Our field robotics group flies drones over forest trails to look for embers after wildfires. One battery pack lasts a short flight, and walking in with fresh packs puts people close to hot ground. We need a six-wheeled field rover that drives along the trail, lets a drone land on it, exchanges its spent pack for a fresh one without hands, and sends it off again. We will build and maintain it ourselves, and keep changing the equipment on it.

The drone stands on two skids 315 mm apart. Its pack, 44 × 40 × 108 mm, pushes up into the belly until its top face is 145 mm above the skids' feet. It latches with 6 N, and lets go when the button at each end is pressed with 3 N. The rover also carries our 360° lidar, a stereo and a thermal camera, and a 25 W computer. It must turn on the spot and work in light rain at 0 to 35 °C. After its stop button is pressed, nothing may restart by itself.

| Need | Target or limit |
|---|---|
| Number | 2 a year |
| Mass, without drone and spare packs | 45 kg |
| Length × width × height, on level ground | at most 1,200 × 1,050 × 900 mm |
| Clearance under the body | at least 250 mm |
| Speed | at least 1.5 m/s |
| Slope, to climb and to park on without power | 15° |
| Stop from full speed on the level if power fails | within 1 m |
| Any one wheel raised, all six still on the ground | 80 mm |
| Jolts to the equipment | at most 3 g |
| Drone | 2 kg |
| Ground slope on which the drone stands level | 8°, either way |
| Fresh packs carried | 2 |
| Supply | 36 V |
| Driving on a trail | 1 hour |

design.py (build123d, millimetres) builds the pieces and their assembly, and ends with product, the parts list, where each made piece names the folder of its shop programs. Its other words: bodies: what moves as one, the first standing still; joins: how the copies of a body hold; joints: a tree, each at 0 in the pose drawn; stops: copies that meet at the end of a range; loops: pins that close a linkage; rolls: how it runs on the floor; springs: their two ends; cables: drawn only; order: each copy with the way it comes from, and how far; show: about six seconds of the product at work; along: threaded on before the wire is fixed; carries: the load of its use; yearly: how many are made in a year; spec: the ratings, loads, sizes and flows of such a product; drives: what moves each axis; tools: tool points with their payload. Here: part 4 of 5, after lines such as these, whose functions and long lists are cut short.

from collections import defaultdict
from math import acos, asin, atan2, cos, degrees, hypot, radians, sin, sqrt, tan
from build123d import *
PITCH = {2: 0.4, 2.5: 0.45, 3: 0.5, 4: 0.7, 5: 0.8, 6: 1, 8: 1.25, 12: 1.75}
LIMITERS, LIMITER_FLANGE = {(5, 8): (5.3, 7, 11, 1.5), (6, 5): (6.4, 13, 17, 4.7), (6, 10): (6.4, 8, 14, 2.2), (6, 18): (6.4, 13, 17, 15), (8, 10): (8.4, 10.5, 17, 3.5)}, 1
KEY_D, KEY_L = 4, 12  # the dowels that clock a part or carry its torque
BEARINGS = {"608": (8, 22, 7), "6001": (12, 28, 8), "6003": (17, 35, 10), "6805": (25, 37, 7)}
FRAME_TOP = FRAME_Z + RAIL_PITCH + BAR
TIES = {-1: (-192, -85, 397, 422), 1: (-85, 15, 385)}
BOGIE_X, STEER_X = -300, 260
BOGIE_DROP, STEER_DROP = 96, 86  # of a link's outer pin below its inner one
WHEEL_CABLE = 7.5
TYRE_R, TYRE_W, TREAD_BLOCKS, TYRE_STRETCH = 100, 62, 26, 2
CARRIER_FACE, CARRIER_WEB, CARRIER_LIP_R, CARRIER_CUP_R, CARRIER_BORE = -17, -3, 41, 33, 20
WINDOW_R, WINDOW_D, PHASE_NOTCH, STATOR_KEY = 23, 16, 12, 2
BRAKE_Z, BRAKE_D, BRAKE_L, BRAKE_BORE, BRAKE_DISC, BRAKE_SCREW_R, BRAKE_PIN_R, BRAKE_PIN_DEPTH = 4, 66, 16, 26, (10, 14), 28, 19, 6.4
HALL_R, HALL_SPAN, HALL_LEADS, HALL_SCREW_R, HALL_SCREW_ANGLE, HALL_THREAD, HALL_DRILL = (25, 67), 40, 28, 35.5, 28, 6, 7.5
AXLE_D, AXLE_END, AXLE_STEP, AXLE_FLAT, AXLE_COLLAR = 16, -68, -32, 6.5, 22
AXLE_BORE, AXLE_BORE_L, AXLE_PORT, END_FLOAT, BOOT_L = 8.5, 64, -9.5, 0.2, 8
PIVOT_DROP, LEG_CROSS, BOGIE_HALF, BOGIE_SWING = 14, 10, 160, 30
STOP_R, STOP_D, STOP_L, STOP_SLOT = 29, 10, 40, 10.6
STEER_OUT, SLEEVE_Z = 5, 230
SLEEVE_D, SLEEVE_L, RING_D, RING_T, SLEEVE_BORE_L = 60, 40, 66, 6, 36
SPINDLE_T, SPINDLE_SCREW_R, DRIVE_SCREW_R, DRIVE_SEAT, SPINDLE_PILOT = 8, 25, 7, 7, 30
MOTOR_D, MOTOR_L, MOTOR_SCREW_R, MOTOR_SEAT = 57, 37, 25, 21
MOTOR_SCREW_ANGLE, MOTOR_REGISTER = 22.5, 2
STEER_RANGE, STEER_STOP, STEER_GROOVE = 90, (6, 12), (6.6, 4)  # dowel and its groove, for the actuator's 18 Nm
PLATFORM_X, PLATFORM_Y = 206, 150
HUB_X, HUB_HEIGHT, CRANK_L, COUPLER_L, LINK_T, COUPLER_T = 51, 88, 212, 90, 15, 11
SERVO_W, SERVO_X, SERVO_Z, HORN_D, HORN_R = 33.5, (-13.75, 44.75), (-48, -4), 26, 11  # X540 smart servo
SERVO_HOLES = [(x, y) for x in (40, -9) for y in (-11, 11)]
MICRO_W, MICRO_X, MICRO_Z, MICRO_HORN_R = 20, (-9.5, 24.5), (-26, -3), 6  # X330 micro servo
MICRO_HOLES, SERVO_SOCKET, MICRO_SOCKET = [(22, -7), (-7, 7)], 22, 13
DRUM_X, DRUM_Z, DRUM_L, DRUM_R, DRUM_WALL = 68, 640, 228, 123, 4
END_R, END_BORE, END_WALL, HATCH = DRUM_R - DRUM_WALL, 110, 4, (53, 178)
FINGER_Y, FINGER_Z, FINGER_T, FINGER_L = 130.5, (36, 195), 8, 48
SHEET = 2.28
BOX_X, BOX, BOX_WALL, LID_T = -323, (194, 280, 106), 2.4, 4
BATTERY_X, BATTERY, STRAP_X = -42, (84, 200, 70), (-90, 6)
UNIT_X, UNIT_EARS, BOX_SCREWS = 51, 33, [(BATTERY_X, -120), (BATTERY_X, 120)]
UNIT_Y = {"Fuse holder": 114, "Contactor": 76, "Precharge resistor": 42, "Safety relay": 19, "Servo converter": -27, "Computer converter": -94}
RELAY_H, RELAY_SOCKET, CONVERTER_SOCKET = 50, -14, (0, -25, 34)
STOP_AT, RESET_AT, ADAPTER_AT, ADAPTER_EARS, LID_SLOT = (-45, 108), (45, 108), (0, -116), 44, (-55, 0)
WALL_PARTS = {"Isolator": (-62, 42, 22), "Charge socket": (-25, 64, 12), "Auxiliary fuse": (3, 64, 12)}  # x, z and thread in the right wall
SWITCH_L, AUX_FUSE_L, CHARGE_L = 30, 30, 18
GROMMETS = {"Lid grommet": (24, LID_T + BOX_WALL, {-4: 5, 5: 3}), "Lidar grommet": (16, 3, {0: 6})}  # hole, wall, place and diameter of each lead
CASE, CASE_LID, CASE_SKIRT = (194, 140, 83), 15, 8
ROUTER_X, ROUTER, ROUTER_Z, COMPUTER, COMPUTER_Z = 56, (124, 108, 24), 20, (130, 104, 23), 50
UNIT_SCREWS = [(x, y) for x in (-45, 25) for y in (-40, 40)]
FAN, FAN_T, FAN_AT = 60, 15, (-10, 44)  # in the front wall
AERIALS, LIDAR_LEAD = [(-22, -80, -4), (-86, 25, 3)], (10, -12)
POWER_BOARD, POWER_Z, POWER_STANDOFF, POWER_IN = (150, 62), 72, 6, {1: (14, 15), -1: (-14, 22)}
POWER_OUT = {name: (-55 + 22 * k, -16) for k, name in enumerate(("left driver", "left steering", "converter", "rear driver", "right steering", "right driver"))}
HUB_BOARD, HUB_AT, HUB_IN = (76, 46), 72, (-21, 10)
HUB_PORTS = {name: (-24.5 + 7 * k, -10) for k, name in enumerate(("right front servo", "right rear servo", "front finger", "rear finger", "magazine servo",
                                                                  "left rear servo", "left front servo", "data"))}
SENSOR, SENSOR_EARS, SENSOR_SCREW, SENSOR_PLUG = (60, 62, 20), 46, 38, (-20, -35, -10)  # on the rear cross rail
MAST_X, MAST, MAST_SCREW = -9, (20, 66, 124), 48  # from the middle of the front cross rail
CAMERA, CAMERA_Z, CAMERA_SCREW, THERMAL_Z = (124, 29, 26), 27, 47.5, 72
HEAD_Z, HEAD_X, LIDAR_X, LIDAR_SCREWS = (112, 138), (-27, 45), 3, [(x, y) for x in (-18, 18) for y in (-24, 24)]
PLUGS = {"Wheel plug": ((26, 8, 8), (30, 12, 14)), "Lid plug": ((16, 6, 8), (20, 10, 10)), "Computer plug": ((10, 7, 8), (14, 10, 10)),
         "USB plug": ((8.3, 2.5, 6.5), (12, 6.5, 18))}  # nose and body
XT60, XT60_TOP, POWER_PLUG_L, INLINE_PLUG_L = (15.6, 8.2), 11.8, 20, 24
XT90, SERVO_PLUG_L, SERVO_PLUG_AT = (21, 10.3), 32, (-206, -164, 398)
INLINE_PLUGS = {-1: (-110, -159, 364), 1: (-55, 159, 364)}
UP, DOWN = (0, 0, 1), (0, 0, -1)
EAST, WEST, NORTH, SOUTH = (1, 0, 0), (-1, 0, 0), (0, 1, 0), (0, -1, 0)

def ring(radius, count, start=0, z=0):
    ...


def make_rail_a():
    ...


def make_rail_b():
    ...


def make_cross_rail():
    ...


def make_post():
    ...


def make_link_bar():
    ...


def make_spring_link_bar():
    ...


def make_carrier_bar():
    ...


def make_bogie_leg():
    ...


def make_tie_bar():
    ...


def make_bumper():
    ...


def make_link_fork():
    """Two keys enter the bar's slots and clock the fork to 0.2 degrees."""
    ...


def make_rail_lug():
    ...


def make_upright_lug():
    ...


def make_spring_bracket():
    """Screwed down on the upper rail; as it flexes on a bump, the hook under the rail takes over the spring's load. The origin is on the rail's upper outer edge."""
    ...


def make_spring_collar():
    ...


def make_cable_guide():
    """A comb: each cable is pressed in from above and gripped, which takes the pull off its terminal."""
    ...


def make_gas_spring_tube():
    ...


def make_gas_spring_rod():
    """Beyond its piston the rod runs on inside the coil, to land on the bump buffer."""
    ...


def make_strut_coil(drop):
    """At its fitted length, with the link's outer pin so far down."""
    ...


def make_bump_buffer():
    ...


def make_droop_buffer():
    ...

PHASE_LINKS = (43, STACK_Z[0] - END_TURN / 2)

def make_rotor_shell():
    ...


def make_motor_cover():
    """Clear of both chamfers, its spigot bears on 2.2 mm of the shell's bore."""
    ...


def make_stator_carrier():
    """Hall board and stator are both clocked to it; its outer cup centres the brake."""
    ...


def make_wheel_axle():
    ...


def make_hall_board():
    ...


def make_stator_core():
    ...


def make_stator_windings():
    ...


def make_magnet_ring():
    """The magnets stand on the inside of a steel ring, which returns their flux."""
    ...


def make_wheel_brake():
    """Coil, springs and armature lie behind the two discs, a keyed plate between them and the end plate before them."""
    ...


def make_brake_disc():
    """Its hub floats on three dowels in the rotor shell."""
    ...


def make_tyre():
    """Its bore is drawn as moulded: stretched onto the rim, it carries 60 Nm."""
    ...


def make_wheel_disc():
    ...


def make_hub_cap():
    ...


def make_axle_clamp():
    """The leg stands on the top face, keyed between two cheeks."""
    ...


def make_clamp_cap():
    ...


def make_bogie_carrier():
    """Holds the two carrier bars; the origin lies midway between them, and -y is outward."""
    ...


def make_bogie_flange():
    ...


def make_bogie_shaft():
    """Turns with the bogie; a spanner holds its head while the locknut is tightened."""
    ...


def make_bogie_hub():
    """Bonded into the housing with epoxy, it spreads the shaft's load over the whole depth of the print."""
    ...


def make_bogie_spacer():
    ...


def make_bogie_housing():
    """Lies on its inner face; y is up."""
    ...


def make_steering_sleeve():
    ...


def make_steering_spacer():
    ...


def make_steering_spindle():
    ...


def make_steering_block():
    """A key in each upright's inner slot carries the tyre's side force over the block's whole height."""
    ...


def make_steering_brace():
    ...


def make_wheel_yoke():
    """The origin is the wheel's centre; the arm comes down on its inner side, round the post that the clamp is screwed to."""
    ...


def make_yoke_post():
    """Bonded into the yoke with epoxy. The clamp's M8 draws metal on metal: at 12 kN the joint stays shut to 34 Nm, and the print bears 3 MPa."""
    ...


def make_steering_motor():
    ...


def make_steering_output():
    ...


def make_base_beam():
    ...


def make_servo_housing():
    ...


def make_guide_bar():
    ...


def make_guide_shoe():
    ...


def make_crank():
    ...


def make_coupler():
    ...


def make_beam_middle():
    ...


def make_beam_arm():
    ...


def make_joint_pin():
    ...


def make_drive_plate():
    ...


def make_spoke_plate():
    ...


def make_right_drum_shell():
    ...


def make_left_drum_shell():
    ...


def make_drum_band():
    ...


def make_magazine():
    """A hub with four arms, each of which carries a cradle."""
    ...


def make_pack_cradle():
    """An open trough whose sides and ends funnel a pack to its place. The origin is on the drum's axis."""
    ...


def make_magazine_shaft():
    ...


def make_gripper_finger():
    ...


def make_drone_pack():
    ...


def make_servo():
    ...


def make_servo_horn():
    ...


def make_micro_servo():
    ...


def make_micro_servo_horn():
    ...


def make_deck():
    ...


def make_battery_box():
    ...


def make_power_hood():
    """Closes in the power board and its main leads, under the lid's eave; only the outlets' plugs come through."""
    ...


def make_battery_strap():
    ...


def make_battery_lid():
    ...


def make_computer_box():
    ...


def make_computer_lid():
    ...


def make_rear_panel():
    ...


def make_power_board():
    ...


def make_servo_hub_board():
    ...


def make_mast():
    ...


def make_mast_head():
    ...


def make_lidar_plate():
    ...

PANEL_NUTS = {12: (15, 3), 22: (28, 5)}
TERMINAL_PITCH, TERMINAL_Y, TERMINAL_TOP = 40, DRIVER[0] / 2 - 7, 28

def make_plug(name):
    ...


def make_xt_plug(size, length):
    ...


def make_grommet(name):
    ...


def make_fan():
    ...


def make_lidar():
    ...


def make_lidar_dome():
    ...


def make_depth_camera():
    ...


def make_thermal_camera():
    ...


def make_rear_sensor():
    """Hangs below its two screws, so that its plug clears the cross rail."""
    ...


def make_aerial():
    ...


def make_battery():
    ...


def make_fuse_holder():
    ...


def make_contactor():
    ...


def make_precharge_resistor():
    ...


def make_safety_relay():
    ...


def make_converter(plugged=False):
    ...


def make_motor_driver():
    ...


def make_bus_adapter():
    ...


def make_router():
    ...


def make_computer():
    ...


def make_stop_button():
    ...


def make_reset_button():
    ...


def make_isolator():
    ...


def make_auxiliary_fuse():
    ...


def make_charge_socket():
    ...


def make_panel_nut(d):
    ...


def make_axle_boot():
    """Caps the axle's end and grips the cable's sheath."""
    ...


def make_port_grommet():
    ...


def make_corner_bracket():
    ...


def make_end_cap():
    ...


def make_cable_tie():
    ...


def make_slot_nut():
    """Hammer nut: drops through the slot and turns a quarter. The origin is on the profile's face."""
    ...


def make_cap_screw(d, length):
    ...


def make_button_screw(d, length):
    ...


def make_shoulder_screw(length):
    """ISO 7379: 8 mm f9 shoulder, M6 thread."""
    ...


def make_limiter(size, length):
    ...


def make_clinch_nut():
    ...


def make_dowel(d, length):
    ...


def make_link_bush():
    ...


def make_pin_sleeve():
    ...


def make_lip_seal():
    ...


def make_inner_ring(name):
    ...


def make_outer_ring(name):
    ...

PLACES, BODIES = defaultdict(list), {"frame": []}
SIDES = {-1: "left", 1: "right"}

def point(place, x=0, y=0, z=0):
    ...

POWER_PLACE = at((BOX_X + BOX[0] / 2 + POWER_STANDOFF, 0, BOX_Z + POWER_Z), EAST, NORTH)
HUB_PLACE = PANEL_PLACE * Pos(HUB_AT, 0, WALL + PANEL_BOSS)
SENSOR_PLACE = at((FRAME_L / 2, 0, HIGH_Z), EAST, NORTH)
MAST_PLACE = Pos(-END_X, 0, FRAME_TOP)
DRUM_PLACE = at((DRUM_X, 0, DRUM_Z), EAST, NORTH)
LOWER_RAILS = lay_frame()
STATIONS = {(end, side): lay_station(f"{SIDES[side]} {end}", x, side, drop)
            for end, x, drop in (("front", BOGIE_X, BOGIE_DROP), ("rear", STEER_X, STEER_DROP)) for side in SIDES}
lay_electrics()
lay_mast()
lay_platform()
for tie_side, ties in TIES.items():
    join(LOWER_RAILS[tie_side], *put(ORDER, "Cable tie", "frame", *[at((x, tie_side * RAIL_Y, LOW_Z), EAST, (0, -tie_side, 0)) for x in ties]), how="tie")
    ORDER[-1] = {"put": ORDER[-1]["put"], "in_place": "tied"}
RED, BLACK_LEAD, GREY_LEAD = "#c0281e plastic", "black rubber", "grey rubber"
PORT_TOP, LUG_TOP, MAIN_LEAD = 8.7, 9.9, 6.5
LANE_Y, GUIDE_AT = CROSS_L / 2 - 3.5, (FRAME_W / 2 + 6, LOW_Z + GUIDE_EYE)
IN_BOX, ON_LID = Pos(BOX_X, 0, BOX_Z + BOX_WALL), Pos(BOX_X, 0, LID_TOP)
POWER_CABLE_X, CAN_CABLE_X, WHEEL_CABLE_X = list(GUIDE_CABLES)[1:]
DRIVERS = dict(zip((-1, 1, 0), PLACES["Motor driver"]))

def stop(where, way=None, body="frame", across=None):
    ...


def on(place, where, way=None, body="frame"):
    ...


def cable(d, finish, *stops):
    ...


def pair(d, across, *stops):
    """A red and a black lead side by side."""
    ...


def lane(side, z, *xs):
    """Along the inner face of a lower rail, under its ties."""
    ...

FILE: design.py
def guide(x, side):
    return [stop((x, side * (GUIDE_AT[0] + y), GUIDE_AT[1]), (0, side, 0)) for y in (-8, 8)]


def slack(x, side):
    """The bow that gives a wheel's cable its length for the whole travel of suspension, bogie and steering."""
    return [stop((x, side * 262, 372), (0, side, 0)), stop((x, side * 288, 342), DOWN)]


def terminal(driver, way, x=0):
    """The driver's terminals for supply and CAN; the rear driver's open upward from its edge."""
    return on(DRIVERS[driver], (x, TERMINAL_Y, TERMINAL_TOP), way) if driver else on(DRIVERS[driver], (x, TERMINAL_Y + 6, TERMINAL_TOP - 5), (0, way[2], 0))


def wheel_plug(driver, k):
    return on(DRIVERS[driver], (k * TERMINAL_PITCH, TERMINAL_Y, TERMINAL_TOP + PLUGS["Wheel plug"][1][2]), UP)


def outlet(name):
    return on(POWER_PLACE, (*POWER_OUT[name], XT60_TOP + POWER_PLUG_L), UP)


def inline(name, end):
    """The upper (1) or lower (-1) end of a plug in a lead."""
    middle, length = (SERVO_PLUG_AT, SERVO_PLUG_L) if name == "servos" else (INLINE_PLUGS[name], INLINE_PLUG_L)
    return stop(Vector(middle) + (0, 0, end * length / 2), DOWN, across=EAST)

def port(name, way=UP):
    return on(HUB_PLACE, (*HUB_PORTS[name], PORT_TOP), way)


def into_axle(body, hub):
    """The sheath ends in the axle; three phase wires, five Hall wires and two brake wires go on through its port."""
    bend = 6.5

    def core(d, finish, x, layer, *onward):
        cable(d, finish, *[on(hub, where, way, body) for where, way in (
            ((x, -layer, AXLE_PORT - bend), UP), ((x, bend, AXLE_PORT + layer), NORTH), ((x, AXLE_COLLAR / 2 + 3, AXLE_PORT + layer), NORTH), *onward)])

    for k in (-1, 0, 1):
        core(2.2, BLACK_LEAD, 2.3 * k, 0.3, ((3.5 * k, HALL_LEADS - 1, AXLE_PORT - 1), None), ((4 * k, CARRIER_CUP_R + 3, PHASE_LINKS[1]), NORTH), ((4 * k, *PHASE_LINKS), NORTH))
    for k in range(-2, 3):
        core(1, GREY_LEAD, 1.05 * k, abs(k) * 0.3 - 2, ((2.6 * k, HALL_LEADS - 6, AXLE_PORT - 2.5), None), ((3.6 * k, HALL_LEADS, CARRIER_FACE), DOWN))
    for k, finish in ((-1, BLACK_LEAD), (1, RED)):
        core(1, finish, 0.6 * k, 2.6, ((2 * k, WINDOW_R, BRAKE_Z), UP))
    return on(hub, (0, 0, AXLE_END - BOOT_L - 1), UP, body), on(hub, (0, 0, AXLE_PORT - bend), UP, body)


def wire_bogie(side):
    frame, wheels = STATIONS["front", side]
    carrier = f"{SIDES[side]} front carrier"
    for body, hub in wheels:
        end = 1 if point(hub)[0] > BOGIE_X else -1
        x, y = BOGIE_X + WHEEL_CABLE_X * end, side * (155 + 4 * end)
        arch = [(-170, side * 140, 414), (-187, side * 148, 403)] if end > 0 else [(-150, side * 69, 417), (-169, side * 120, 399), (-203, side * 148, 371)]
        inside = abs(point(hub, 0, 0, AXLE_END)[1])
        cable(WHEEL_CABLE, BLACK_LEAD, wheel_plug(side, -side * end), *arch, stop((-235, y, 354), WEST), stop((x + 30, y, 352), WEST), *guide(x, side),
              *slack(x, side), on(frame, (-side * WHEEL_CABLE_X * end, 45, -40), (0, -0.2, -1), carrier),
              stop((BOGIE_X + end * 55, side * (inside - 66), 150), body=body), stop((BOGIE_X + end * (BOGIE_HALF - 25), side * (inside - 51), TYRE_R + 6), body=body), *into_axle(body, hub))


def wire_steering(side):
    frame, ((body, hub),) = STATIONS["rear", side]
    name, carrier = SIDES[side], f"{SIDES[side]} rear carrier"

    def to_motor(x):
        socket = (-side * x * 0.6, 6 - STEER_OUT, SLEEVE_Z + SLEEVE_L + MOTOR_L - 5 - frame.position.Z)
        return [*guide(STEER_X + x, side), (STEER_X + x, side * 280, 372), on(frame, (*socket[:2], 45), DOWN, carrier), on(frame, socket, DOWN, carrier)]

    plug, x = wheel_plug(0, -side), INLINE_PLUGS[side][0]
    cable(WHEEL_CABLE, BLACK_LEAD, plug, (380, 0.8 * plug["at"].Y + side * 22, 402), (305, side * 135, 376), *guide(STEER_X + WHEEL_CABLE_X, side),
          *slack(STEER_X + WHEEL_CABLE_X, side), on(frame, (-side * 12, 78, -35), DOWN, carrier),
          on(hub, (0, 72, AXLE_END - 46), body=body), on(hub, (0, 14, AXLE_END - 34), body=body), *into_axle(body, hub))
    cable(5, GREY_LEAD, outlet(f"{name} steering"), (x - 17, side * 36, 404), (x, side * 75, 408), (x, side * 135, 401), inline(side, 1))
    cable(5, GREY_LEAD, inline(side, -1), stop((x + 28, side * 158, 322.5), EAST), *lane(side, 322.5, 10, 170),
          (225, side * 155, 335), (250, side * 168, 348), *to_motor(-side * POWER_CABLE_X))
    cable(3, GREY_LEAD, terminal(0, UP, -side * 11), (424, 58 + side * 18, 434), (365, side * 105, 412), (285, side * 150, 372), *to_motor(-side * CAN_CABLE_X))


def boxed(x, y, z, way=None):
    return on(IN_BOX, (x, y, z), way)


def stud(piece, x, y, z, way):
    """On a unit on the battery box's floor."""
    return boxed(UNIT_X + x, UNIT_Y[piece] + y, z, way)


def tag(piece, x, depth, z, way):
    """On a part in the battery box's right wall."""
    return boxed(WALL_PARTS[piece][0] + x, BOX[1] / 2 - depth, WALL_PARTS[piece][1] - BOX_WALL + z, way)


def converter(piece, side, way):
    return {**stud(piece, 0, -side * CONVERTER_SOCKET[1], CONVERTER_SOCKET[2], way), "across": EAST}


def wire_box():
    """Every lead here stays in the box or runs to the power board outside its wall, and is tightened from above before the lid goes on."""
    wall, relay = BOX[0] / 2 - 6, RELAY_H + 3

    def battery(x, y, z, way):
        return boxed(BATTERY_X + x, 84 + y, BATTERY[2] + z, way)

    def inlet(pole, way_y, way_z):
        """Through the cable way, and round to the power board's terminal."""
        x, y = POWER_IN[pole]
        return boxed(wall, way_y, way_z, EAST), on(POWER_PLACE, (way_y - 22, y, LUG_TOP), WEST), on(POWER_PLACE, (x, y, LUG_TOP), WEST)

    cable(MAIN_LEAD, RED, battery(8, 4, 4, EAST), boxed(25, 100, 73), stud("Fuse holder", 15, 0, 28, DOWN))
    cable(MAIN_LEAD, RED, stud("Fuse holder", -19, 0, 25.5, WEST), tag("Isolator", 10, 20, -4.5, WEST))
    cable(MAIN_LEAD, RED, tag("Isolator", 10, 25, 4.5, EAST), boxed(-4, 109, 48), stud("Contactor", -15, 3, 52.5, (1, -1, 0)))
    cable(MAIN_LEAD, RED, stud("Contactor", 12, 0, 56, UP), boxed(74, 91, 79, (1, 1.1, 0.3)), *inlet(1, 98, 82))
    cable(MAIN_LEAD, BLACK_LEAD, battery(8, -4, 4, EAST), boxed(35, 85, 86), *inlet(-1, 112, 86.5))
    pair(2, EAST, tag("Charge socket", 0, CHARGE_L, 0, SOUTH), boxed(-28, 108, 72), boxed(-34, 96, 86), battery(0, 0, 8, DOWN))
    cable(3, RED, tag("Isolator", 7.8, 14, 7.8, (1, 0, 0.3)), boxed(-24, 127, 50), tag("Auxiliary fuse", -6, 14, 0, EAST))
    cable(2.5, RED, tag("Auxiliary fuse", 0, AUX_FUSE_L, 0, SOUTH), boxed(14, 66, 62), boxed(46, 38, 68), stud("Safety relay", 9, 0, relay + 3, DOWN))
    cable(2.5, BLACK_LEAD, battery(0, -8, 4, SOUTH), boxed(-15, 52, 76), boxed(38, 33, 72), stud("Safety relay", 4, 0, relay + 3, DOWN))
    pair(2.5, EAST, stud("Safety relay", 18, -6, relay, SOUTH), boxed(70, -35, 54), converter("Computer converter", 1, DOWN))
    pair(2, EAST, stud("Safety relay", 14, 6, relay, NORTH), stud("Contactor", 5, -21.3, 36, NORTH))
    cable(2, RED, stud("Safety relay", 4, 6, relay, NORTH), stud("Precharge resistor", -20, 0, 19, DOWN))
    cable(2, RED, stud("Precharge resistor", 20, 0, 19, UP), boxed(71, 48, 45), stud("Contactor", 12, -4, 52, NORTH))


def wire_lid():
    """Two plugged harnesses with service loops: the lid lifts 200 mm, and comes off once they are pulled."""
    plug, computer_plug, under = PLUGS["Lid plug"][1][2], PLUGS["Computer plug"][1][2], BOX[2] - BOX_WALL
    front, ports = ROUTER_X - COMPUTER[0] / 2 + 8, COMPUTER_Z + 7.5
    power, signal = ([on(ON_LID, (LID_SLOT[0], y, z), UP) for z in (-LID_T, 12)] for y in GROMMETS["Lid grommet"][2])

    def button(where, x, y, z, way):
        return on(ON_LID, (where[0] + x, where[1] + y, z - SWITCH_L), way)

    def loop(*turns):
        return [boxed(x, y, under - 17, way) for x, y, way in turns]

    cable(5, BLACK_LEAD, stud("Computer converter", *CONVERTER_SOCKET[:2], CONVERTER_SOCKET[2] + computer_plug, UP),
          *loop((15, -122, WEST), (-58, -122, WEST), (-80, -101, NORTH), (-58, -80, EAST), (5, -80, EAST), (26, -59, NORTH), (5, -38, WEST), (-35, -38, WEST), (-55, -21, NORTH)), *power)
    for y, end in ((1.2, (front, 0, ports)), (-1.2, (ROUTER_X - ROUTER[0] / 2, -10, ROUTER_Z + 12))):
        cable(3, BLACK_LEAD, stop(power[-1]["at"] + (0, y, 0), UP), on(ON_LID, end, EAST))
    cable(5, GREY_LEAD, stud("Safety relay", RELAY_SOCKET, 0, RELAY_H + plug, UP),
          *loop((60, 6, (3, -1, 0)), (85, 25, NORTH), (62, 45, WEST), (-62, 24, WEST), (-85, 48, NORTH), (-82, 86, NORTH)), button(STOP_AT, -11, 0, 7, EAST))
    pair(2, UP, button(STOP_AT, 10.5, 3, 10, EAST), button(RESET_AT, -10.5, 3, 10, EAST))  # two cores of the harness go on to the reset button
    cable(3, GREY_LEAD, button(STOP_AT, -3, -10.5, 16, SOUTH), boxed(LID_SLOT[0], 15, under - 10, SOUTH), *signal, on(ON_LID, (front - 14, 21, ports), EAST), on(ON_LID, (front, 21, ports), EAST))
    pair(1.5, NORTH, on(ON_LID, (BOX_WALL + FAN_T - CASE[0] / 2, FAN_AT[0] + 27, FAN_AT[1] + 17), EAST), on(ON_LID, (front - 14, 42, ports), EAST), on(ON_LID, (front, 42, ports), EAST))


def wire_supply():
    wall = BOX_X + BOX[0] / 2 - BOX_WALL / 2
    pair(3, NORTH, outlet("converter"), (-172, -22, 410), (-178, -78, 428), stop((wall, -95, 428), WEST, across=NORTH), (-262, -70, 432), (-270, -5, 420), converter("Servo converter", 1, DOWN))
    pair(3.5, EAST, converter("Servo converter", -1, UP), (-272, -55, 412), (-260, -100, 422), stop((wall, -112, 425), EAST, across=NORTH), stop((-206, -135, 427), SOUTH, across=EAST), inline("servos", 1))
    pair(3.5, EAST, inline("servos", -1), stop((-216, -166.5, 350), DOWN), *lane(-1, 330, TIES[-1][0] - 4, TIES[-1][1], TIES[-1][-1] + 2), stop((442, -162, 351), UP, across=WEST),
         (432, -132, 384), (418, -85, 392), on(HUB_PLACE, (*HUB_IN, XT60_TOP), DOWN))
    for side, name in SIDES.items():
        pair(4, NORTH, outlet(f"{name} driver"), (-155, side * 70, 394), terminal(side, DOWN))
    pair(4, NORTH, outlet("rear driver"), (-160, 40, 422), (-125, 110, 400), (-106, 156, 350), *lane(1, 332, TIES[1][0] + 2, TIES[1][-1] + 2), (412, 150, 355), (400, 112, 385), (402, 72, 415), (418, 60, 442),
         terminal(0, DOWN))


def wire_signals():
    front, rear, ports = ROUTER_X - COMPUTER[0] / 2 + 8, ROUTER_X + COMPUTER[0] / 2 - 8, COMPUTER_Z + 7.5
    lidar, usb, router_face = HEAD_Z[1] + SHEET + 16, MAST_X - MAST[0] / 2 + PLUGS["USB plug"][1][2], ROUTER_X - ROUTER[0] / 2

    def adapter(x):
        return on(ON_LID, (ADAPTER_AT[0] + x, ADAPTER_AT[1], 22), UP)

    cable(6, GREY_LEAD, on(MAST_PLACE, (LIDAR_X + 82, 0, lidar), EAST), (-345, -7, 584), on(ON_LID, (*LIDAR_LEAD, CASE[2] + 12), DOWN), on(ON_LID, (*LIDAR_LEAD, COMPUTER_Z + COMPUTER[2] + 4), DOWN))
    cable(4, BLACK_LEAD, on(MAST_PLACE, (usb, 0, CAMERA_Z), EAST), (-446, -52, 488), (-416, -77, 492), (-240, -78, 492), (-190, -70, 502),
          (-180, -48, 509), on(ON_LID, (rear, -36, ports), WEST))
    cable(3, BLACK_LEAD, on(MAST_PLACE, (usb, 0, THERMAL_Z), EAST), (-440, -50, 511), (-415, -86, 510),
          on(ON_LID, (-72, 1.5 - CASE[1] / 2, 58), NORTH), on(ON_LID, (front - 20, -21, ports), EAST), on(ON_LID, (front, -21, ports), EAST))
    cable(4, "blue rubber", on(ON_LID, (rear, 36, ports), EAST), on(ON_LID, (rear + 14, 36, ports), EAST), (-172, 13, 500),
          on(ON_LID, (rear + 14, -10, ROUTER_Z + 12), WEST), on(ON_LID, (ROUTER_X + ROUTER[0] / 2 - 8, -10, ROUTER_Z + 12), WEST))
    cable(3, BLACK_LEAD, adapter(-24), (-354, -98, 502), on(ON_LID, (-36, 1.5 - CASE[1] / 2, 56), NORTH), on(ON_LID, (front - 14, -42, ports), EAST), on(ON_LID, (front, -42, ports), EAST))
    (x, y, z), (u, v, w) = AERIALS
    cable(2, BLACK_LEAD, on(ON_LID, (x, y, CASE[2] + z - 11), DOWN), on(ON_LID, (x, 1.5 - CASE[1] / 2, 52), NORTH), on(ON_LID, (router_face, -40, ROUTER_Z + 12), EAST))
    cable(2, BLACK_LEAD, on(ON_LID, (u, v, CASE[2] + w - 11), DOWN), on(ON_LID, (u + 35, 36, ROUTER_Z + 12), EAST), on(ON_LID, (router_face, 40, ROUTER_Z + 12), EAST))
    cable(3, BLACK_LEAD, adapter(0), (-300, -112, 494), (-205, -110, 472), (-150, -98, 420), terminal(-1, DOWN, 11))
    cable(3, BLACK_LEAD, terminal(-1, UP, -11), (-122, -45, 392), (-122, 45, 392), terminal(1, DOWN, 11))
    cable(3, BLACK_LEAD, terminal(1, UP, -11), (-120, 108, 390), (-95, 140, 350), (-60, 160, 320), *lane(1, 315, -20, TIES[1][-1] + 2), (418, 140, 335), (412, 90, 405), (424, 58, 434), terminal(0, DOWN, 7))
    cable(3, BLACK_LEAD, adapter(24), (-280, -122, 492), (-218, -148, 466), (-224, -162, 390), stop((-230, -165, 340), DOWN), *lane(-1, 315, TIES[-1][0] - 8, TIES[-1][1], TIES[-1][2] + 2),
          (418, -146, 328), (420, -110, 362), port("data", DOWN))
    # From the rear driver's terminals through the rear panel's window
    cable(3, BLACK_LEAD, on(DRIVERS[0], (13, TERMINAL_Y + 6, TERMINAL_TOP - 8), NORTH), (450, 18, 428), (448, -12, 422), stop((467, -20, 400), EAST), on(SENSOR_PLACE, SENSOR_PLUG, UP))


def wire_platform():
    under, inner = FRAME_TOP - 4, PLATFORM_Y + SERVO_Z[0]

    def leave(name, y):
        return port(name), (345, y, under - 12)

    for side, name in SIDES.items():
        for way, end in ((-1, "front"), (1, "rear")):
            x, y = PLATFORM_X + way * HUB_X, side * (64 + 4 * way)
            socket = (x, side * (inner + 4), FRAME_TOP + HUB_HEIGHT - SERVO_SOCKET)
            cable(3, BLACK_LEAD, *leave(f"{name} {end} servo", y - 20), stop((x + 32, y, under), WEST), stop((x, y, under + 35), UP), stop(Vector(socket) - (0, side * 8, 0), (0, side, 0)), stop(socket, (0, side, 0)))
    cable(3, BLACK_LEAD, *leave("magazine servo", -55), stop((95, -20, under), WEST), stop((DRUM_X - 18, -5, under + 50), UP), on(DRUM_PLACE, (0, -SERVO_SOCKET - 20, -18), NORTH),
          on(DRUM_PLACE, (0, -SERVO_SOCKET, 0), UP), on(DRUM_PLACE, (0, -SERVO_SOCKET, END_WALL + 4), UP))
    for end, z, away, face, lead in (("front", FINGER_Z[0], -1, -12, [stop((100, 10, under), WEST)]), ("rear", FINGER_Z[1], 1, DRUM_L + 6, [])):
        z, back = z + away * MICRO_SOCKET, FINGER_T / 2 - MICRO_Z[0]
        cable(3, BLACK_LEAD, *leave(f"{end} finger", -20 + 20 * away), *lead, on(DRUM_PLACE, (45, -130, face), NORTH), on(DRUM_PLACE, (50 - 6 * away, 106, face), NORTH),
              on(DRUM_PLACE, (53 - 4 * away, FINGER_Y, (face + z) / 2)), on(DRUM_PLACE, (back + 4, FINGER_Y, z), WEST), on(DRUM_PLACE, (back - 4, FINGER_Y, z), WEST))


for cable_side in SIDES:
    wire_bogie(cable_side)
    wire_steering(cable_side)
wire_box()
wire_lid()
wire_supply()
wire_signals()
wire_platform()


def made(material, finish, folder=None):
    return {"material": material, "finish": finish, "folder": folder}


def thread(size, start, end, male=False, pitch=None):
    return {"male": male, "d": size, "pitch": pitch or PITCH[size], "from": list(start), "to": list(end)}


def tapped_holes(size, points, depth):
    return [thread(size, (x, y, z), (x, y, z + depth)) for x, y, z in points]


def unit(name, grams, finish, material="steel", **more):
    return {"bought": name, "grams": grams, "finish": finish, "material": material, **more}


PROFILE, ALUMINIUM, SILVER = "aluminium 6063-T6", "aluminium 6061-T6", "aluminium"
GREY, DARK, BLUE, BLACK = "#666a72 plastic", "#45474c plastic", "#3558a8 plastic", "black plastic"
GAS_SPRING = "damped gas spring 6/15 with eyes, fill valve, inner coil of 13 N/mm and polyurethane end buffers, 16 mm stroke"
BRAKE = "spring-applied twin-disc brake 66 x 16, 5 Nm, released by 36 V, 10 W to pull in and 3 W to hold"
STATOR = "wound frameless stator 126 x 24, 27 slots, keyed bore, 36 V 350 W, 5 Nm rated, 14 Nm peak"
ACTUATOR = "brushless planetary actuator 57 mm, 36:1, 36 V 60 W, 7 Nm rated, 18 Nm peak, absolute encoder and CAN driver"
SERVO = "smart servo X540, 12 V 4.4 A stall, 272:1, 10.6 Nm stall, absolute encoder"
MICRO_SERVO = "smart micro servo X330, 12 V 0.8 A stall, 288:1, 0.9 Nm stall, absolute encoder"
LIDAR = "360 degree lidar with inertial sensor, 12 V 7 W"

BLACK_SCREWS = ("Cap screw M4x10", "Cap screw M6x20", "Cap screw M6x30", "Cap screw M8x25", "Button screw M6x12", "Tapping screw 2.9x9.5")

PIECES = {
    **{name: made(PROFILE, SILVER) for name in ("Rail A", "Rail B", "Cross rail", "Post", "Link bar", "Spring link bar", "Carrier bar", "Bogie leg", "Tie bar")},
    **{name: made(ALUMINIUM, SILVER) for name in ("Link fork", "Rail lug", "Upright lug", "Axle clamp", "Clamp cap", "Stator carrier", "Bogie flange", "Steering sleeve",
                                                  "Steering spacer", "Steering spindle", "Yoke post", "Guide bar", "Magazine shaft")},
    **{name: made(ALUMINIUM, "black paint") for name in ("Rotor shell", "Motor cover")},
    "Bogie hub": made(ALUMINIUM, "black anodised aluminium"),
    "Wheel axle": made("steel C45", "zinc steel"),
    "Bogie shaft": made("alloy steel 42CrMo4", "zinc steel"),
    **{name: made("stainless steel 303", "stainless steel") for name in ("Joint pin", "Bogie spacer")},
    **{name: made("aluminium 5052-H32", SILVER) for name in ("Deck", "Lidar plate")},
    **{name: made("PETG", GREY) for name in ("Spring bracket", "Bogie carrier", "Bogie housing", "Steering block", "Steering brace", "Guide shoe", "Crank", "Coupler", "Beam middle",
                                             "Beam arm", "Drive plate", "Spoke plate", "Gripper finger", "Base beam")},
    **{name: made("PETG", "#8a8c96 plastic") for name in ("Left drum shell", "Right drum shell")},
    **{name: made("PETG", DARK) for name in ("Spring collar", "Cable guide", "Wheel disc", "Servo housing", "Magazine", "Pack cradle", "Mast head", "Battery strap", "Power hood")},
    **{name: made("PETG", BLUE) for name in ("Battery box", "Battery lid", "Computer box", "Computer lid", "Rear panel", "Mast")},
    **{name: made("FR4", "green plastic") for name in ("Hall board", "Power board", "Servo hub board")},
    "Drum band": made("PETG", "#5d6675 plastic"),
    "Wheel yoke": made("PETG", "#26272b plastic"),
    "Steered wheel disc": made("PETG", "#77787c plastic", "wheel_disc"),
    "Hub cap": made("PETG", "#d8dae6 plastic"),
    "Bumper": made("PETG", "#ff7a1e plastic"),
    "Tyre": unit("solid block-tread tyre 200 x 62, 150 mm bore, for a 154 mm rim", 650, "black rubber", "rubber NR"),
    "Stator core": unit(STATOR, 720, "dark grey steel"),
    "Stator windings": unit(STATOR, 260, "copper", "copper"),
    "Magnet ring": unit("frameless motor rotor ring 138 x 28 with 30 neodymium magnets N35SH, 2 mm thick on 3.5 mm of steel", 420, "steel"),
    "Wheel brake": unit(BRAKE, 250, "zinc steel", threads=tapped_holes(3, ring(BRAKE_SCREW_R, 3), BRAKE_DISC[0] - 1)),
    "Brake disc": unit(BRAKE, 24, "dark grey steel"),
    "Lip seal": unit("shaft seal 17 x 28 x 4 NBR", 3, "black rubber", "rubber NBR"),
    "Axle boot": unit("cable boot for a 16 mm axle and 7.5 mm cable, EPDM", 1, "black rubber", "rubber EPDM"),
    "Port grommet": unit("sleeve grommet for an 8.5 mm hole, silicone", 0.2, "black rubber", "silicone"),
    "Gas spring rod": unit(GAS_SPRING, 25, "chrome"),
    "Gas spring tube": unit(GAS_SPRING, 55, "stainless steel"),
    **{f"{end} strut coil": unit(GAS_SPRING, 18, "steel", "spring steel") for end in ("Front", "Rear")},
    **{f"{end} buffer": unit(GAS_SPRING, 0.4, "black rubber", "TPU") for end in ("Bump", "Droop")},
    "Steering motor": unit(ACTUATOR, 300, "black paint", "aluminium", threads=tapped_holes(3, ring(MOTOR_SCREW_R, 4, MOTOR_SCREW_ANGLE), 8)),
    "Steering output": unit(ACTUATOR, 55, "steel", threads=tapped_holes(4, ring(DRIVE_SCREW_R, 4, 0, -1), 9.9)),
    "Servo": unit(SERVO, 155, BLACK, "aluminium", threads=tapped_holes(2.5, [(*p, SERVO_Z[0]) for p in SERVO_HOLES], 6) + tapped_holes(2.5, [(*p, SERVO_Z[1]) for p in SERVO_HOLES[:2]], -6)),
    "Servo horn": unit(SERVO, 10, "black paint", "aluminium", threads=tapped_holes(2.5, ring(HORN_R, 8), -5.5)),
    "Micro servo": unit(MICRO_SERVO, 21, BLACK, "PA6-GF30", threads=tapped_holes(2, [(*p, MICRO_Z[0]) for p in MICRO_HOLES], 6)),
    "Micro servo horn": unit(MICRO_SERVO, 2, BLACK, "aluminium", threads=tapped_holes(2, ring(MICRO_HORN_R, 2), -5)),
    "Drone pack": unit("drone battery pack 14.8 V 4 Ah lithium with protection, thermistor, sprung contacts, and latches that shut with 6 N and open with 3 N on each end button", 340, BLACK, "ABS", prop=True),
    "Battery": unit("battery 36 V 10 Ah lithium-ion 10S4P of 20 A cells with protection board, thermistor, charge port and 120 A plug, 80 A", 2100, BLACK, "PVC"),
    "Fuse holder": unit("fuse holder with MIDI fuse 58 V 70 A", 45, BLACK, "PA6-GF30"),
    "Contactor": unit("contactor 48 V 100 A, coil 36 V 4 W with suppressor", 180, BLACK, "PBT-GF30"),
    "Precharge resistor": unit("aluminium-housed resistor 10 ohm, for pulses of 50 J", 25, "#b99a45 paint", "aluminium"),
    "Safety relay": unit("two-channel safety relay 24-60 V 2 W with monitored reset, precharge contact, 0.5 s delayed contact and signal contact, 5 A", 90, "yellow plastic", "PA6"),
    "Fan": unit("sealed fan 60 x 60 x 15, 12 V 2 W, 30 m3/h", 40, BLACK, "PBT-GF30"),
    "Wheel plug": unit("keyed sealed plug with three 35 A and seven signal contacts", 14, BLACK, "PA6"),
    "Lid plug": unit("keyed eight-pole plug, 8 A", 4, BLACK, "PA6"),
    "Computer plug": unit("keyed two-pole plug, 13 A", 3, BLACK, "PA6"),
    "Power plug": unit("XT60 plug, 30 A", 4, "#f0c419 plastic", "PA6"),
    "Inline plug": unit("XT60 plug and socket, 30 A", 7, "#f0c419 plastic", "PA6"),
    "Platform plug": unit("XT90 plug and socket, 40 A", 15, "#f0c419 plastic", "PA6"),
    "USB plug": unit("USB plug of a camera's lead", 3, BLACK, "PVC"),
    **{name: unit(f"split cable grommet for a {hole} mm hole, EPDM", 3, "black rubber", "rubber EPDM") for name, (hole, _, _) in GROMMETS.items()},
    "Servo converter": unit("DC-DC converter 36 V to 12 V 20 A", 170, SILVER, "aluminium"),
    "Computer converter": unit("DC-DC converter 36 V to 12 V 10 A with input fuse", 150, SILVER, "aluminium"),
    "Motor driver": unit("dual brushless motor driver 24-48 V, 2 x 15 A, 30 A peak, Hall inputs, two brake outputs, CAN with 5 V", 300, "black paint", "aluminium"),
    "Bus adapter": unit("USB adapter for CAN and servo bus, 5 V 0.5 W", 50, DARK, "ABS"),
    "Rear sensor": unit("sealed radar distance sensor, 120 degree field, 5 m range, 5 V 1 W, CAN", 90, BLACK, "PBT-GF30"),
    "Radio router": unit("radio router with Ethernet switch 12 V 6 W", 220, BLACK, "aluminium", threads=tapped_holes(3, [(*p, 0) for p in UNIT_SCREWS], 8)),
    "Computer": unit("onboard computer 12 V 25 W in a finned case", 480, "grey paint", "aluminium", threads=tapped_holes(3, [(*p, COMPUTER[2]) for p in UNIT_SCREWS], -9)),
    "Stop button": unit("latching emergency stop button 22 mm with two break contacts, 48 V 3 A", 40, "red plastic", "PA6", threads=[thread(22, (0, 0, 0), (0, 0, -16), True, 1.5)]),
    "Reset button": unit("push button 22 mm, 48 V 3 A", 25, "blue plastic", "PA6", threads=[thread(22, (0, 0, 0), (0, 0, -16), True, 1.5)]),
    "Isolator": unit("battery isolator switch 22 mm, 48 V 100 A", 70, "red plastic", "PA6", threads=[thread(22, (0, 0, 0), (0, 0, -16), True, 1.5)]),
    "Auxiliary fuse": unit("panel fuse holder 12 mm with 5 x 20 fuse, 60 V 5 A", 6, BLACK, "PBT-GF30", threads=[thread(12, (0, 0, 0), (0, 0, -10), True, 1)]),
    "Charge socket": unit("two-pin panel socket 12 mm with cap, 42 V 5 A", 8, "chrome", "zinc", threads=[thread(12, (0, 0, 0), (0, 0, -10), True, 1)]),
    **{f"Panel nut M{size}": unit(f"panel nut M{size} x {pitch}", 2, BLACK, "PA6", threads=[thread(size, (0, 0, 0), (0, 0, PANEL_NUTS[size][1]), False, pitch)])
       for size, pitch in ((12, 1), (22, 1.5))},
    "Aerial": unit("whip aerial 2.4 GHz with bulkhead stud", 10, "dark grey plastic", "ABS", threads=[thread(6, (0, 0, 0), (0, 0, -11), True)]),
    "Lidar": unit(LIDAR, 245, "#a9abb0 paint", "aluminium", threads=tapped_holes(3, [(*p, 0) for p in LIDAR_SCREWS], 6)),
    "Lidar dome": unit(LIDAR, 20, "#1f5f6b plastic", "PC"),
    "Depth camera": unit("stereo depth camera, USB 5 V 3 W", 105, "dark grey paint", "aluminium", threads=tapped_holes(4, [(side * CAMERA_SCREW, 0, 0) for side in SIDES], 7)),
    "Thermal camera": unit("thermal camera module, USB 5 V 0.5 W", 12, "black paint", "aluminium", threads=tapped_holes(3, [(side * 9, 0, 0) for side in SIDES], 6.5)),
    "Corner bracket": unit("die-cast corner bracket 28 x 28 for slot 8 profile", 22, SILVER, "aluminium"),
    "End cap": unit("end cap for 30 x 30 profile", 3, BLACK, "PA6"),
    "Cable tie": unit("cable tie 4.8 x 200", 1, BLACK, "PA6", flexible=True),
    "Slot nut": unit("hammer nut M6 for slot 8", 3, "zinc steel", threads=[thread(6, (0, 0, -0.5), (0, 0, -6.8))]),
    "Link bush": unit("flanged polymer plain bush 8 x 10 x 7", 0.4, "#2c3f8c plastic", "acetal (POM)"),
    "Diamond pin": unit(f"diamond locating pin {KEY_D} x {KEY_L}, straight, hardened", 1, "steel"),
    "Pin sleeve": unit("stainless steel sleeve 8 x 12 x 32", 16, "stainless steel", "stainless steel 304"),
    "Bright limiter M6x5": unit("flanged compression limiter sleeve 6.4 x 13 x 5, zinc plated", LIMITERS[6, 5][-1], "zinc steel"),
    **{f"Shoulder screw 8x{length}": unit(f"shoulder screw ISO 7379 8 x {length} M6, 12.9, zinc flake", grams, "zinc steel", "alloy steel 42CrMo4",
                                          threads=[thread(6, (0, 0, -length), (0, 0, -length - 11), True)]) for length, grams in ((30, 19), (40, 23), (55, 29))},
    **{f"Limiter M{size}x{length}": unit(f"flanged compression limiter sleeve {bore} x {outside} x {length}", grams, "blackened steel")
       for (size, length), (bore, outside, _, grams) in LIMITERS.items()},
    "Clinch nut M4": {"bought": "CLINCH M4"},
    "Washer M12": {"bought": "ISO7089 M12", "finish": "blackened steel"},
    "Locknut M4": {"bought": "ISO10511 M4"},
    "Locknut M6": {"bought": "ISO7040 M6"},
    "Locknut M12": {"bought": "ISO7040 M12", "finish": "blackened steel"},
    "Nut M6": {"bought": "ISO4032 M6"},
    **{f"Dowel {d}x{length}": {"bought": f"ISO2338 {d}x{length}"} for d, length in (STEER_STOP, (STOP_D, STOP_L), (KEY_D, KEY_L))},
    "Insert M5x10": {"bought": "INSERT M5x10"},
    "Insert M6x10": {"bought": "INSERT M6x10"},
    **{f"Bearing {size} {part} ring": {"bought": f"BEARING {size}-2RS"} for size in BEARINGS for part in ("inner", "outer")},
    **{name: {"bought": f"{standard} {name.split()[-1]}", "finish": "blackened steel" if name in BLACK_SCREWS else "stainless steel"} for name in PLACES
       for kind, standard in (("Cap screw", "ISO4762"), ("Button screw", "ISO7380"), ("Tapping screw", "TAPPING")) if name.startswith(kind)},
}
for piece_name, entry in PIECES.items():
    if "bought" not in entry:
        entry["folder"] = entry["folder"] or piece_name.lower().replace(" ", "_")


def copies(name, piece):
    return [place * piece for place in PLACES[name]]


if __name__ == "__main__":
    assembly = Compound(children=[
        *copies("Rail B", make_rail_b()),  # Rail B
        *copies("Cross rail", make_cross_rail()),  # Cross rail
        *copies("Rail A", make_rail_a()),  # Rail A
        *copies("Deck", make_deck()),  # Deck
        *copies("Post", make_post()),  # Post
        *copies("Bumper", make_bumper()),  # Bumper
        *copies("Rail lug", make_rail_lug()),  # Rail lug
        *copies("Link bar", make_link_bar()),  # Link bar
        *copies("Link fork", make_link_fork()),  # Link fork
        *copies("Spring link bar", make_spring_link_bar()),  # Spring link bar
        *copies("Spring collar", make_spring_collar()),  # Spring collar
        *copies("Bogie carrier", make_bogie_carrier()),  # Bogie carrier
        *copies("Carrier bar", make_carrier_bar()),  # Carrier bar
        *copies("Bogie flange", make_bogie_flange()),  # Bogie flange
        *copies("Bogie shaft", make_bogie_shaft()),  # Bogie shaft
        *copies("Bogie housing", make_bogie_housing()),  # Bogie housing
        *copies("Bogie spacer", make_bogie_spacer()),  # Bogie spacer
        *copies("Bogie hub", make_bogie_hub()),  # Bogie hub
        *copies("Bogie leg", make_bogie_leg()),  # Bogie leg
        *copies("Wheel axle", make_wheel_axle()),  # Wheel axle
        *copies("Stator carrier", make_stator_carrier()),  # Stator carrier
        *copies("Hall board", make_hall_board()),  # Hall board
        *copies("Rotor shell", make_rotor_shell()),  # Rotor shell
        *copies("Motor cover", make_motor_cover()),  # Motor cover
        *copies("Wheel disc", make_wheel_disc()),  # Wheel disc
        *copies("Axle clamp", make_axle_clamp()),  # Axle clamp
        *copies("Clamp cap", make_clamp_cap()),  # Clamp cap
        *copies("Spring bracket", make_spring_bracket()),  # Spring bracket
        *copies("Cable guide", make_cable_guide()),  # Cable guide
        *copies("Steering block", make_steering_block()),  # Steering block
        *copies("Steering sleeve", make_steering_sleeve()),  # Steering sleeve
        *copies("Steering spacer", make_steering_spacer()),  # Steering spacer
        *copies("Steering spindle", make_steering_spindle()),  # Steering spindle
        *copies("Steering brace", make_steering_brace()),  # Steering brace
        *copies("Upright lug", make_upright_lug()),  # Upright lug
        *copies("Wheel yoke", make_wheel_yoke()),  # Wheel yoke
        *copies("Yoke post", make_yoke_post()),  # Yoke post
        *copies("Steered wheel disc", make_wheel_disc()),  # Steered wheel disc
        *copies("Hub cap", make_hub_cap()),  # Hub cap
        *copies("Battery box", make_battery_box()),  # Battery box
        *copies("Battery strap", make_battery_strap()),  # Battery strap
        *copies("Power board", make_power_board()),  # Power board
        *copies("Power hood", make_power_hood()),  # Power hood
        *copies("Battery lid", make_battery_lid()),  # Battery lid
        *copies("Computer box", make_computer_box()),  # Computer box
        *copies("Computer lid", make_computer_lid()),  # Computer lid
        *copies("Rear panel", make_rear_panel()),  # Rear panel
        *copies("Servo hub board", make_servo_hub_board()),  # Servo hub board
        *copies("Mast", make_mast()),  # Mast
        *copies("Mast head", make_mast_head()),  # Mast head
        *copies("Lidar plate", make_lidar_plate()),  # Lidar plate
        *copies("Base beam", make_base_beam()),  # Base beam
        *copies("Tie bar", make_tie_bar()),  # Tie bar
        *copies("Servo housing", make_servo_housing()),  # Servo housing
        *copies("Guide bar", make_guide_bar()),  # Guide bar
        *copies("Guide shoe", make_guide_shoe()),  # Guide shoe
        *copies("Joint pin", make_joint_pin()),  # Joint pin
        *copies("Beam middle", make_beam_middle()),  # Beam middle
        *copies("Beam arm", make_beam_arm()),  # Beam arm
        *copies("Crank", make_crank()),  # Crank
        *copies("Coupler", make_coupler()),  # Coupler
        *copies("Drive plate", make_drive_plate()),  # Drive plate
        *copies("Magazine shaft", make_magazine_shaft()),  # Magazine shaft
        *copies("Magazine", make_magazine()),  # Magazine
        *copies("Pack cradle", make_pack_cradle()),  # Pack cradle
        *copies("Spoke plate", make_spoke_plate()),  # Spoke plate
        *copies("Gripper finger", make_gripper_finger()),  # Gripper finger
        *copies("Left drum shell", make_left_drum_shell()),  # Left drum shell
        *copies("Drum band", make_drum_band()),  # Drum band
        *copies("Right drum shell", make_right_drum_shell()),  # Right drum shell
        *copies("Slot nut", make_slot_nut()),  # Slot nut
        *copies("Corner bracket", make_corner_bracket()),  # Corner bracket
        *copies("Link bush", make_link_bush()),  # Link bush
        *copies("Shoulder screw 8x30", make_shoulder_screw(30)),  # Shoulder screw 8x30
        *copies("End cap", make_end_cap()),  # End cap
        *copies("Port grommet", make_port_grommet()),  # Port grommet
        *copies("Stator core", make_stator_core()),  # Stator core
        *copies("Stator windings", make_stator_windings()),  # Stator windings
        *copies("Magnet ring", make_magnet_ring()),  # Magnet ring
        *copies("Wheel brake", make_wheel_brake()),  # Wheel brake
        *copies("Brake disc", make_brake_disc()),  # Brake disc
        *copies("Tyre", make_tyre()),  # Tyre
        *copies("Lip seal", make_lip_seal()),  # Lip seal
        *copies("Axle boot", make_axle_boot()),  # Axle boot
        *copies("Gas spring rod", make_gas_spring_rod()),  # Gas spring rod
        *copies("Gas spring tube", make_gas_spring_tube()),  # Gas spring tube
        *copies("Front strut coil", make_strut_coil(BOGIE_DROP)),  # Front strut coil
        *copies("Rear strut coil", make_strut_coil(STEER_DROP)),  # Rear strut coil
        *copies("Bump buffer", make_bump_buffer()),  # Bump buffer
        *copies("Droop buffer", make_droop_buffer()),  # Droop buffer
        *copies("Pin sleeve", make_pin_sleeve()),  # Pin sleeve
        *copies("Shoulder screw 8x40", make_shoulder_screw(40)),  # Shoulder screw 8x40
        *copies("Shoulder screw 8x55", make_shoulder_screw(55)),  # Shoulder screw 8x55
        *copies("Steering motor", make_steering_motor()),  # Steering motor
        *copies("Steering output", make_steering_output()),  # Steering output
        *copies("Limiter M6x5", make_limiter(6, 5)),  # Limiter M6x5
        *copies("Bright limiter M6x5", make_limiter(6, 5)),  # Bright limiter M6x5
        *copies("Limiter M6x18", make_limiter(6, 18)),  # Limiter M6x18
        *copies("Limiter M5x8", make_limiter(5, 8)),  # Limiter M5x8

        *copies("Fuse holder", make_fuse_holder()),  # Fuse holder
        *copies("Contactor", make_contactor()),  # Contactor
        *copies("Precharge resistor", make_precharge_resistor()),  # Precharge resistor
        *copies("Safety relay", make_safety_relay()),  # Safety relay
        *copies("Servo converter", make_converter()),  # Servo converter
        *copies("Computer converter", make_converter(plugged=True)),  # Computer converter
        *copies("Battery", make_battery()),  # Battery
        *copies("Motor driver", make_motor_driver()),  # Motor driver
        *copies("Wheel plug", make_plug("Wheel plug")),  # Wheel plug
        *copies("Lid plug", make_plug("Lid plug")),  # Lid plug
        *copies("Computer plug", make_plug("Computer plug")),  # Computer plug
        *copies("USB plug", make_plug("USB plug")),  # USB plug
        *copies("Power plug", make_xt_plug(XT60, POWER_PLUG_L)),  # Power plug
        *copies("Inline plug", make_xt_plug(XT60, INLINE_PLUG_L)),  # Inline plug
        *copies("Platform plug", make_xt_plug(XT90, SERVO_PLUG_L)),  # Platform plug
        *copies("Lid grommet", make_grommet("Lid grommet")),  # Lid grommet
        *copies("Lidar grommet", make_grommet("Lidar grommet")),  # Lidar grommet
        *copies("Fan", make_fan()),  # Fan
        *copies("Radio router", make_router()),  # Radio router
        *copies("Stop button", make_stop_button()),  # Stop button
        *copies("Reset button", make_reset_button()),  # Reset button
        *copies("Panel nut M22", make_panel_nut(22)),  # Panel nut M22
        *copies("Isolator", make_isolator()),  # Isolator
        *copies("Auxiliary fuse", make_auxiliary_fuse()),  # Auxiliary fuse
        *copies("Panel nut M12", make_panel_nut(12)),  # Panel nut M12
        *copies("Charge socket", make_charge_socket()),  # Charge socket
        *copies("Bus adapter", make_bus_adapter()),  # Bus adapter
        *copies("Computer", make_computer()),  # Computer
        *copies("Aerial", make_aerial()),  # Aerial
        *copies("Rear sensor", make_rear_sensor()),  # Rear sensor
        *copies("Depth camera", make_depth_camera()),  # Depth camera
        *copies("Thermal camera", make_thermal_camera()),  # Thermal camera
        *copies("Lidar", make_lidar()),  # Lidar
        *copies("Lidar dome", make_lidar_dome()),  # Lidar dome
        *copies("Limiter M8x10", make_limiter(8, 10)),  # Limiter M8x10
        *copies("Servo", make_servo()),  # Servo
        *copies("Servo horn", make_servo_horn()),  # Servo horn
        *copies("Limiter M6x10", make_limiter(6, 10)),  # Limiter M6x10
        *copies("Drone pack", make_drone_pack()),  # Drone pack
        *copies("Micro servo", make_micro_servo()),  # Micro servo
        *copies("Micro servo horn", make_micro_servo_horn()),  # Micro servo horn
        *copies("Cable tie", make_cable_tie()),  # Cable tie
        *copies("Bearing 6001 inner ring", make_inner_ring("6001")),  # Bearing 6001 inner ring
        *copies("Bearing 6001 outer ring", make_outer_ring("6001")),  # Bearing 6001 outer ring
        *copies("Bearing 6003 inner ring", make_inner_ring("6003")),  # Bearing 6003 inner ring
        *copies("Bearing 6003 outer ring", make_outer_ring("6003")),  # Bearing 6003 outer ring
        *copies("Bearing 608 inner ring", make_inner_ring("608")),  # Bearing 608 inner ring
        *copies("Bearing 608 outer ring", make_outer_ring("608")),  # Bearing 608 outer ring
        *copies("Bearing 6805 inner ring", make_inner_ring("6805")),  # Bearing 6805 inner ring
        *copies("Bearing 6805 outer ring", make_outer_ring("6805")),  # Bearing 6805 outer ring
        *copies("Button screw M2.5x8", make_button_screw(2.5, 8)),  # Button screw M2.5x8
        *copies("Button screw M3x6", make_button_screw(3, 6)),  # Button screw M3x6
        *copies("Button screw M3x8", make_button_screw(3, 8)),  # Button screw M3x8
        *copies("Button screw M4x10", make_button_screw(4, 10)),  # Button screw M4x10
        *copies("Button screw M4x16", make_button_screw(4, 16)),  # Button screw M4x16
        *copies("Button screw M4x25", make_button_screw(4, 25)),  # Button screw M4x25
        *copies("Button screw M4x8", make_button_screw(4, 8)),  # Button screw M4x8
        *copies("Button screw M5x10", make_button_screw(5, 10)),  # Button screw M5x10
        *copies("Button screw M5x12", make_button_screw(5, 12)),  # Button screw M5x12
        *copies("Button screw M6x10", make_button_screw(6, 10)),  # Button screw M6x10
        *copies("Button screw M6x12", make_button_screw(6, 12)),  # Button screw M6x12
        *copies("Button screw M6x25", make_button_screw(6, 25)),  # Button screw M6x25
        *copies("Cap screw M2.5x16", make_cap_screw(2.5, 16)),  # Cap screw M2.5x16
        *copies("Cap screw M2.5x8", make_cap_screw(2.5, 8)),  # Cap screw M2.5x8
        *copies("Cap screw M2x12", make_cap_screw(2, 12)),  # Cap screw M2x12
        *copies("Cap screw M2x8", make_cap_screw(2, 8)),  # Cap screw M2x8
        *copies("Cap screw M3x10", make_cap_screw(3, 10)),  # Cap screw M3x10
        *copies("Cap screw M3x12", make_cap_screw(3, 12)),  # Cap screw M3x12
        *copies("Cap screw M3x16", make_cap_screw(3, 16)),  # Cap screw M3x16
        *copies("Cap screw M3x20", make_cap_screw(3, 20)),  # Cap screw M3x20
        *copies("Cap screw M3x25", make_cap_screw(3, 25)),  # Cap screw M3x25
        *copies("Cap screw M3x30", make_cap_screw(3, 30)),  # Cap screw M3x30
        *copies("Cap screw M4x10", make_cap_screw(4, 10)),  # Cap screw M4x10
        *copies("Cap screw M4x25", make_cap_screw(4, 25)),  # Cap screw M4x25
        *copies("Cap screw M4x40", make_cap_screw(4, 40)),  # Cap screw M4x40
        *copies("Cap screw M4x6", make_cap_screw(4, 6)),  # Cap screw M4x6
        *copies("Cap screw M5x16", make_cap_screw(5, 16)),  # Cap screw M5x16
        *copies("Cap screw M6x12", make_cap_screw(6, 12)),  # Cap screw M6x12
        *copies("Cap screw M6x20", make_cap_screw(6, 20)),  # Cap screw M6x20
        *copies("Cap screw M6x30", make_cap_screw(6, 30)),  # Cap screw M6x30
        *copies("Cap screw M8x20", make_cap_screw(8, 20)),  # Cap screw M8x20
        *copies("Cap screw M8x25", make_cap_screw(8, 25)),  # Cap screw M8x25
        *copies("Cap screw M8x35", make_cap_screw(8, 35)),  # Cap screw M8x35
        *copies("Clinch nut M4", make_clinch_nut()),  # Clinch nut M4
        *copies("Dowel 10x40", make_dowel(10, 40)),  # Dowel 10x40
        *copies("Dowel 4x12", make_dowel(4, 12)),  # Dowel 4x12
        *copies("Dowel 6x12", make_dowel(6, 12)),  # Dowel 6x12
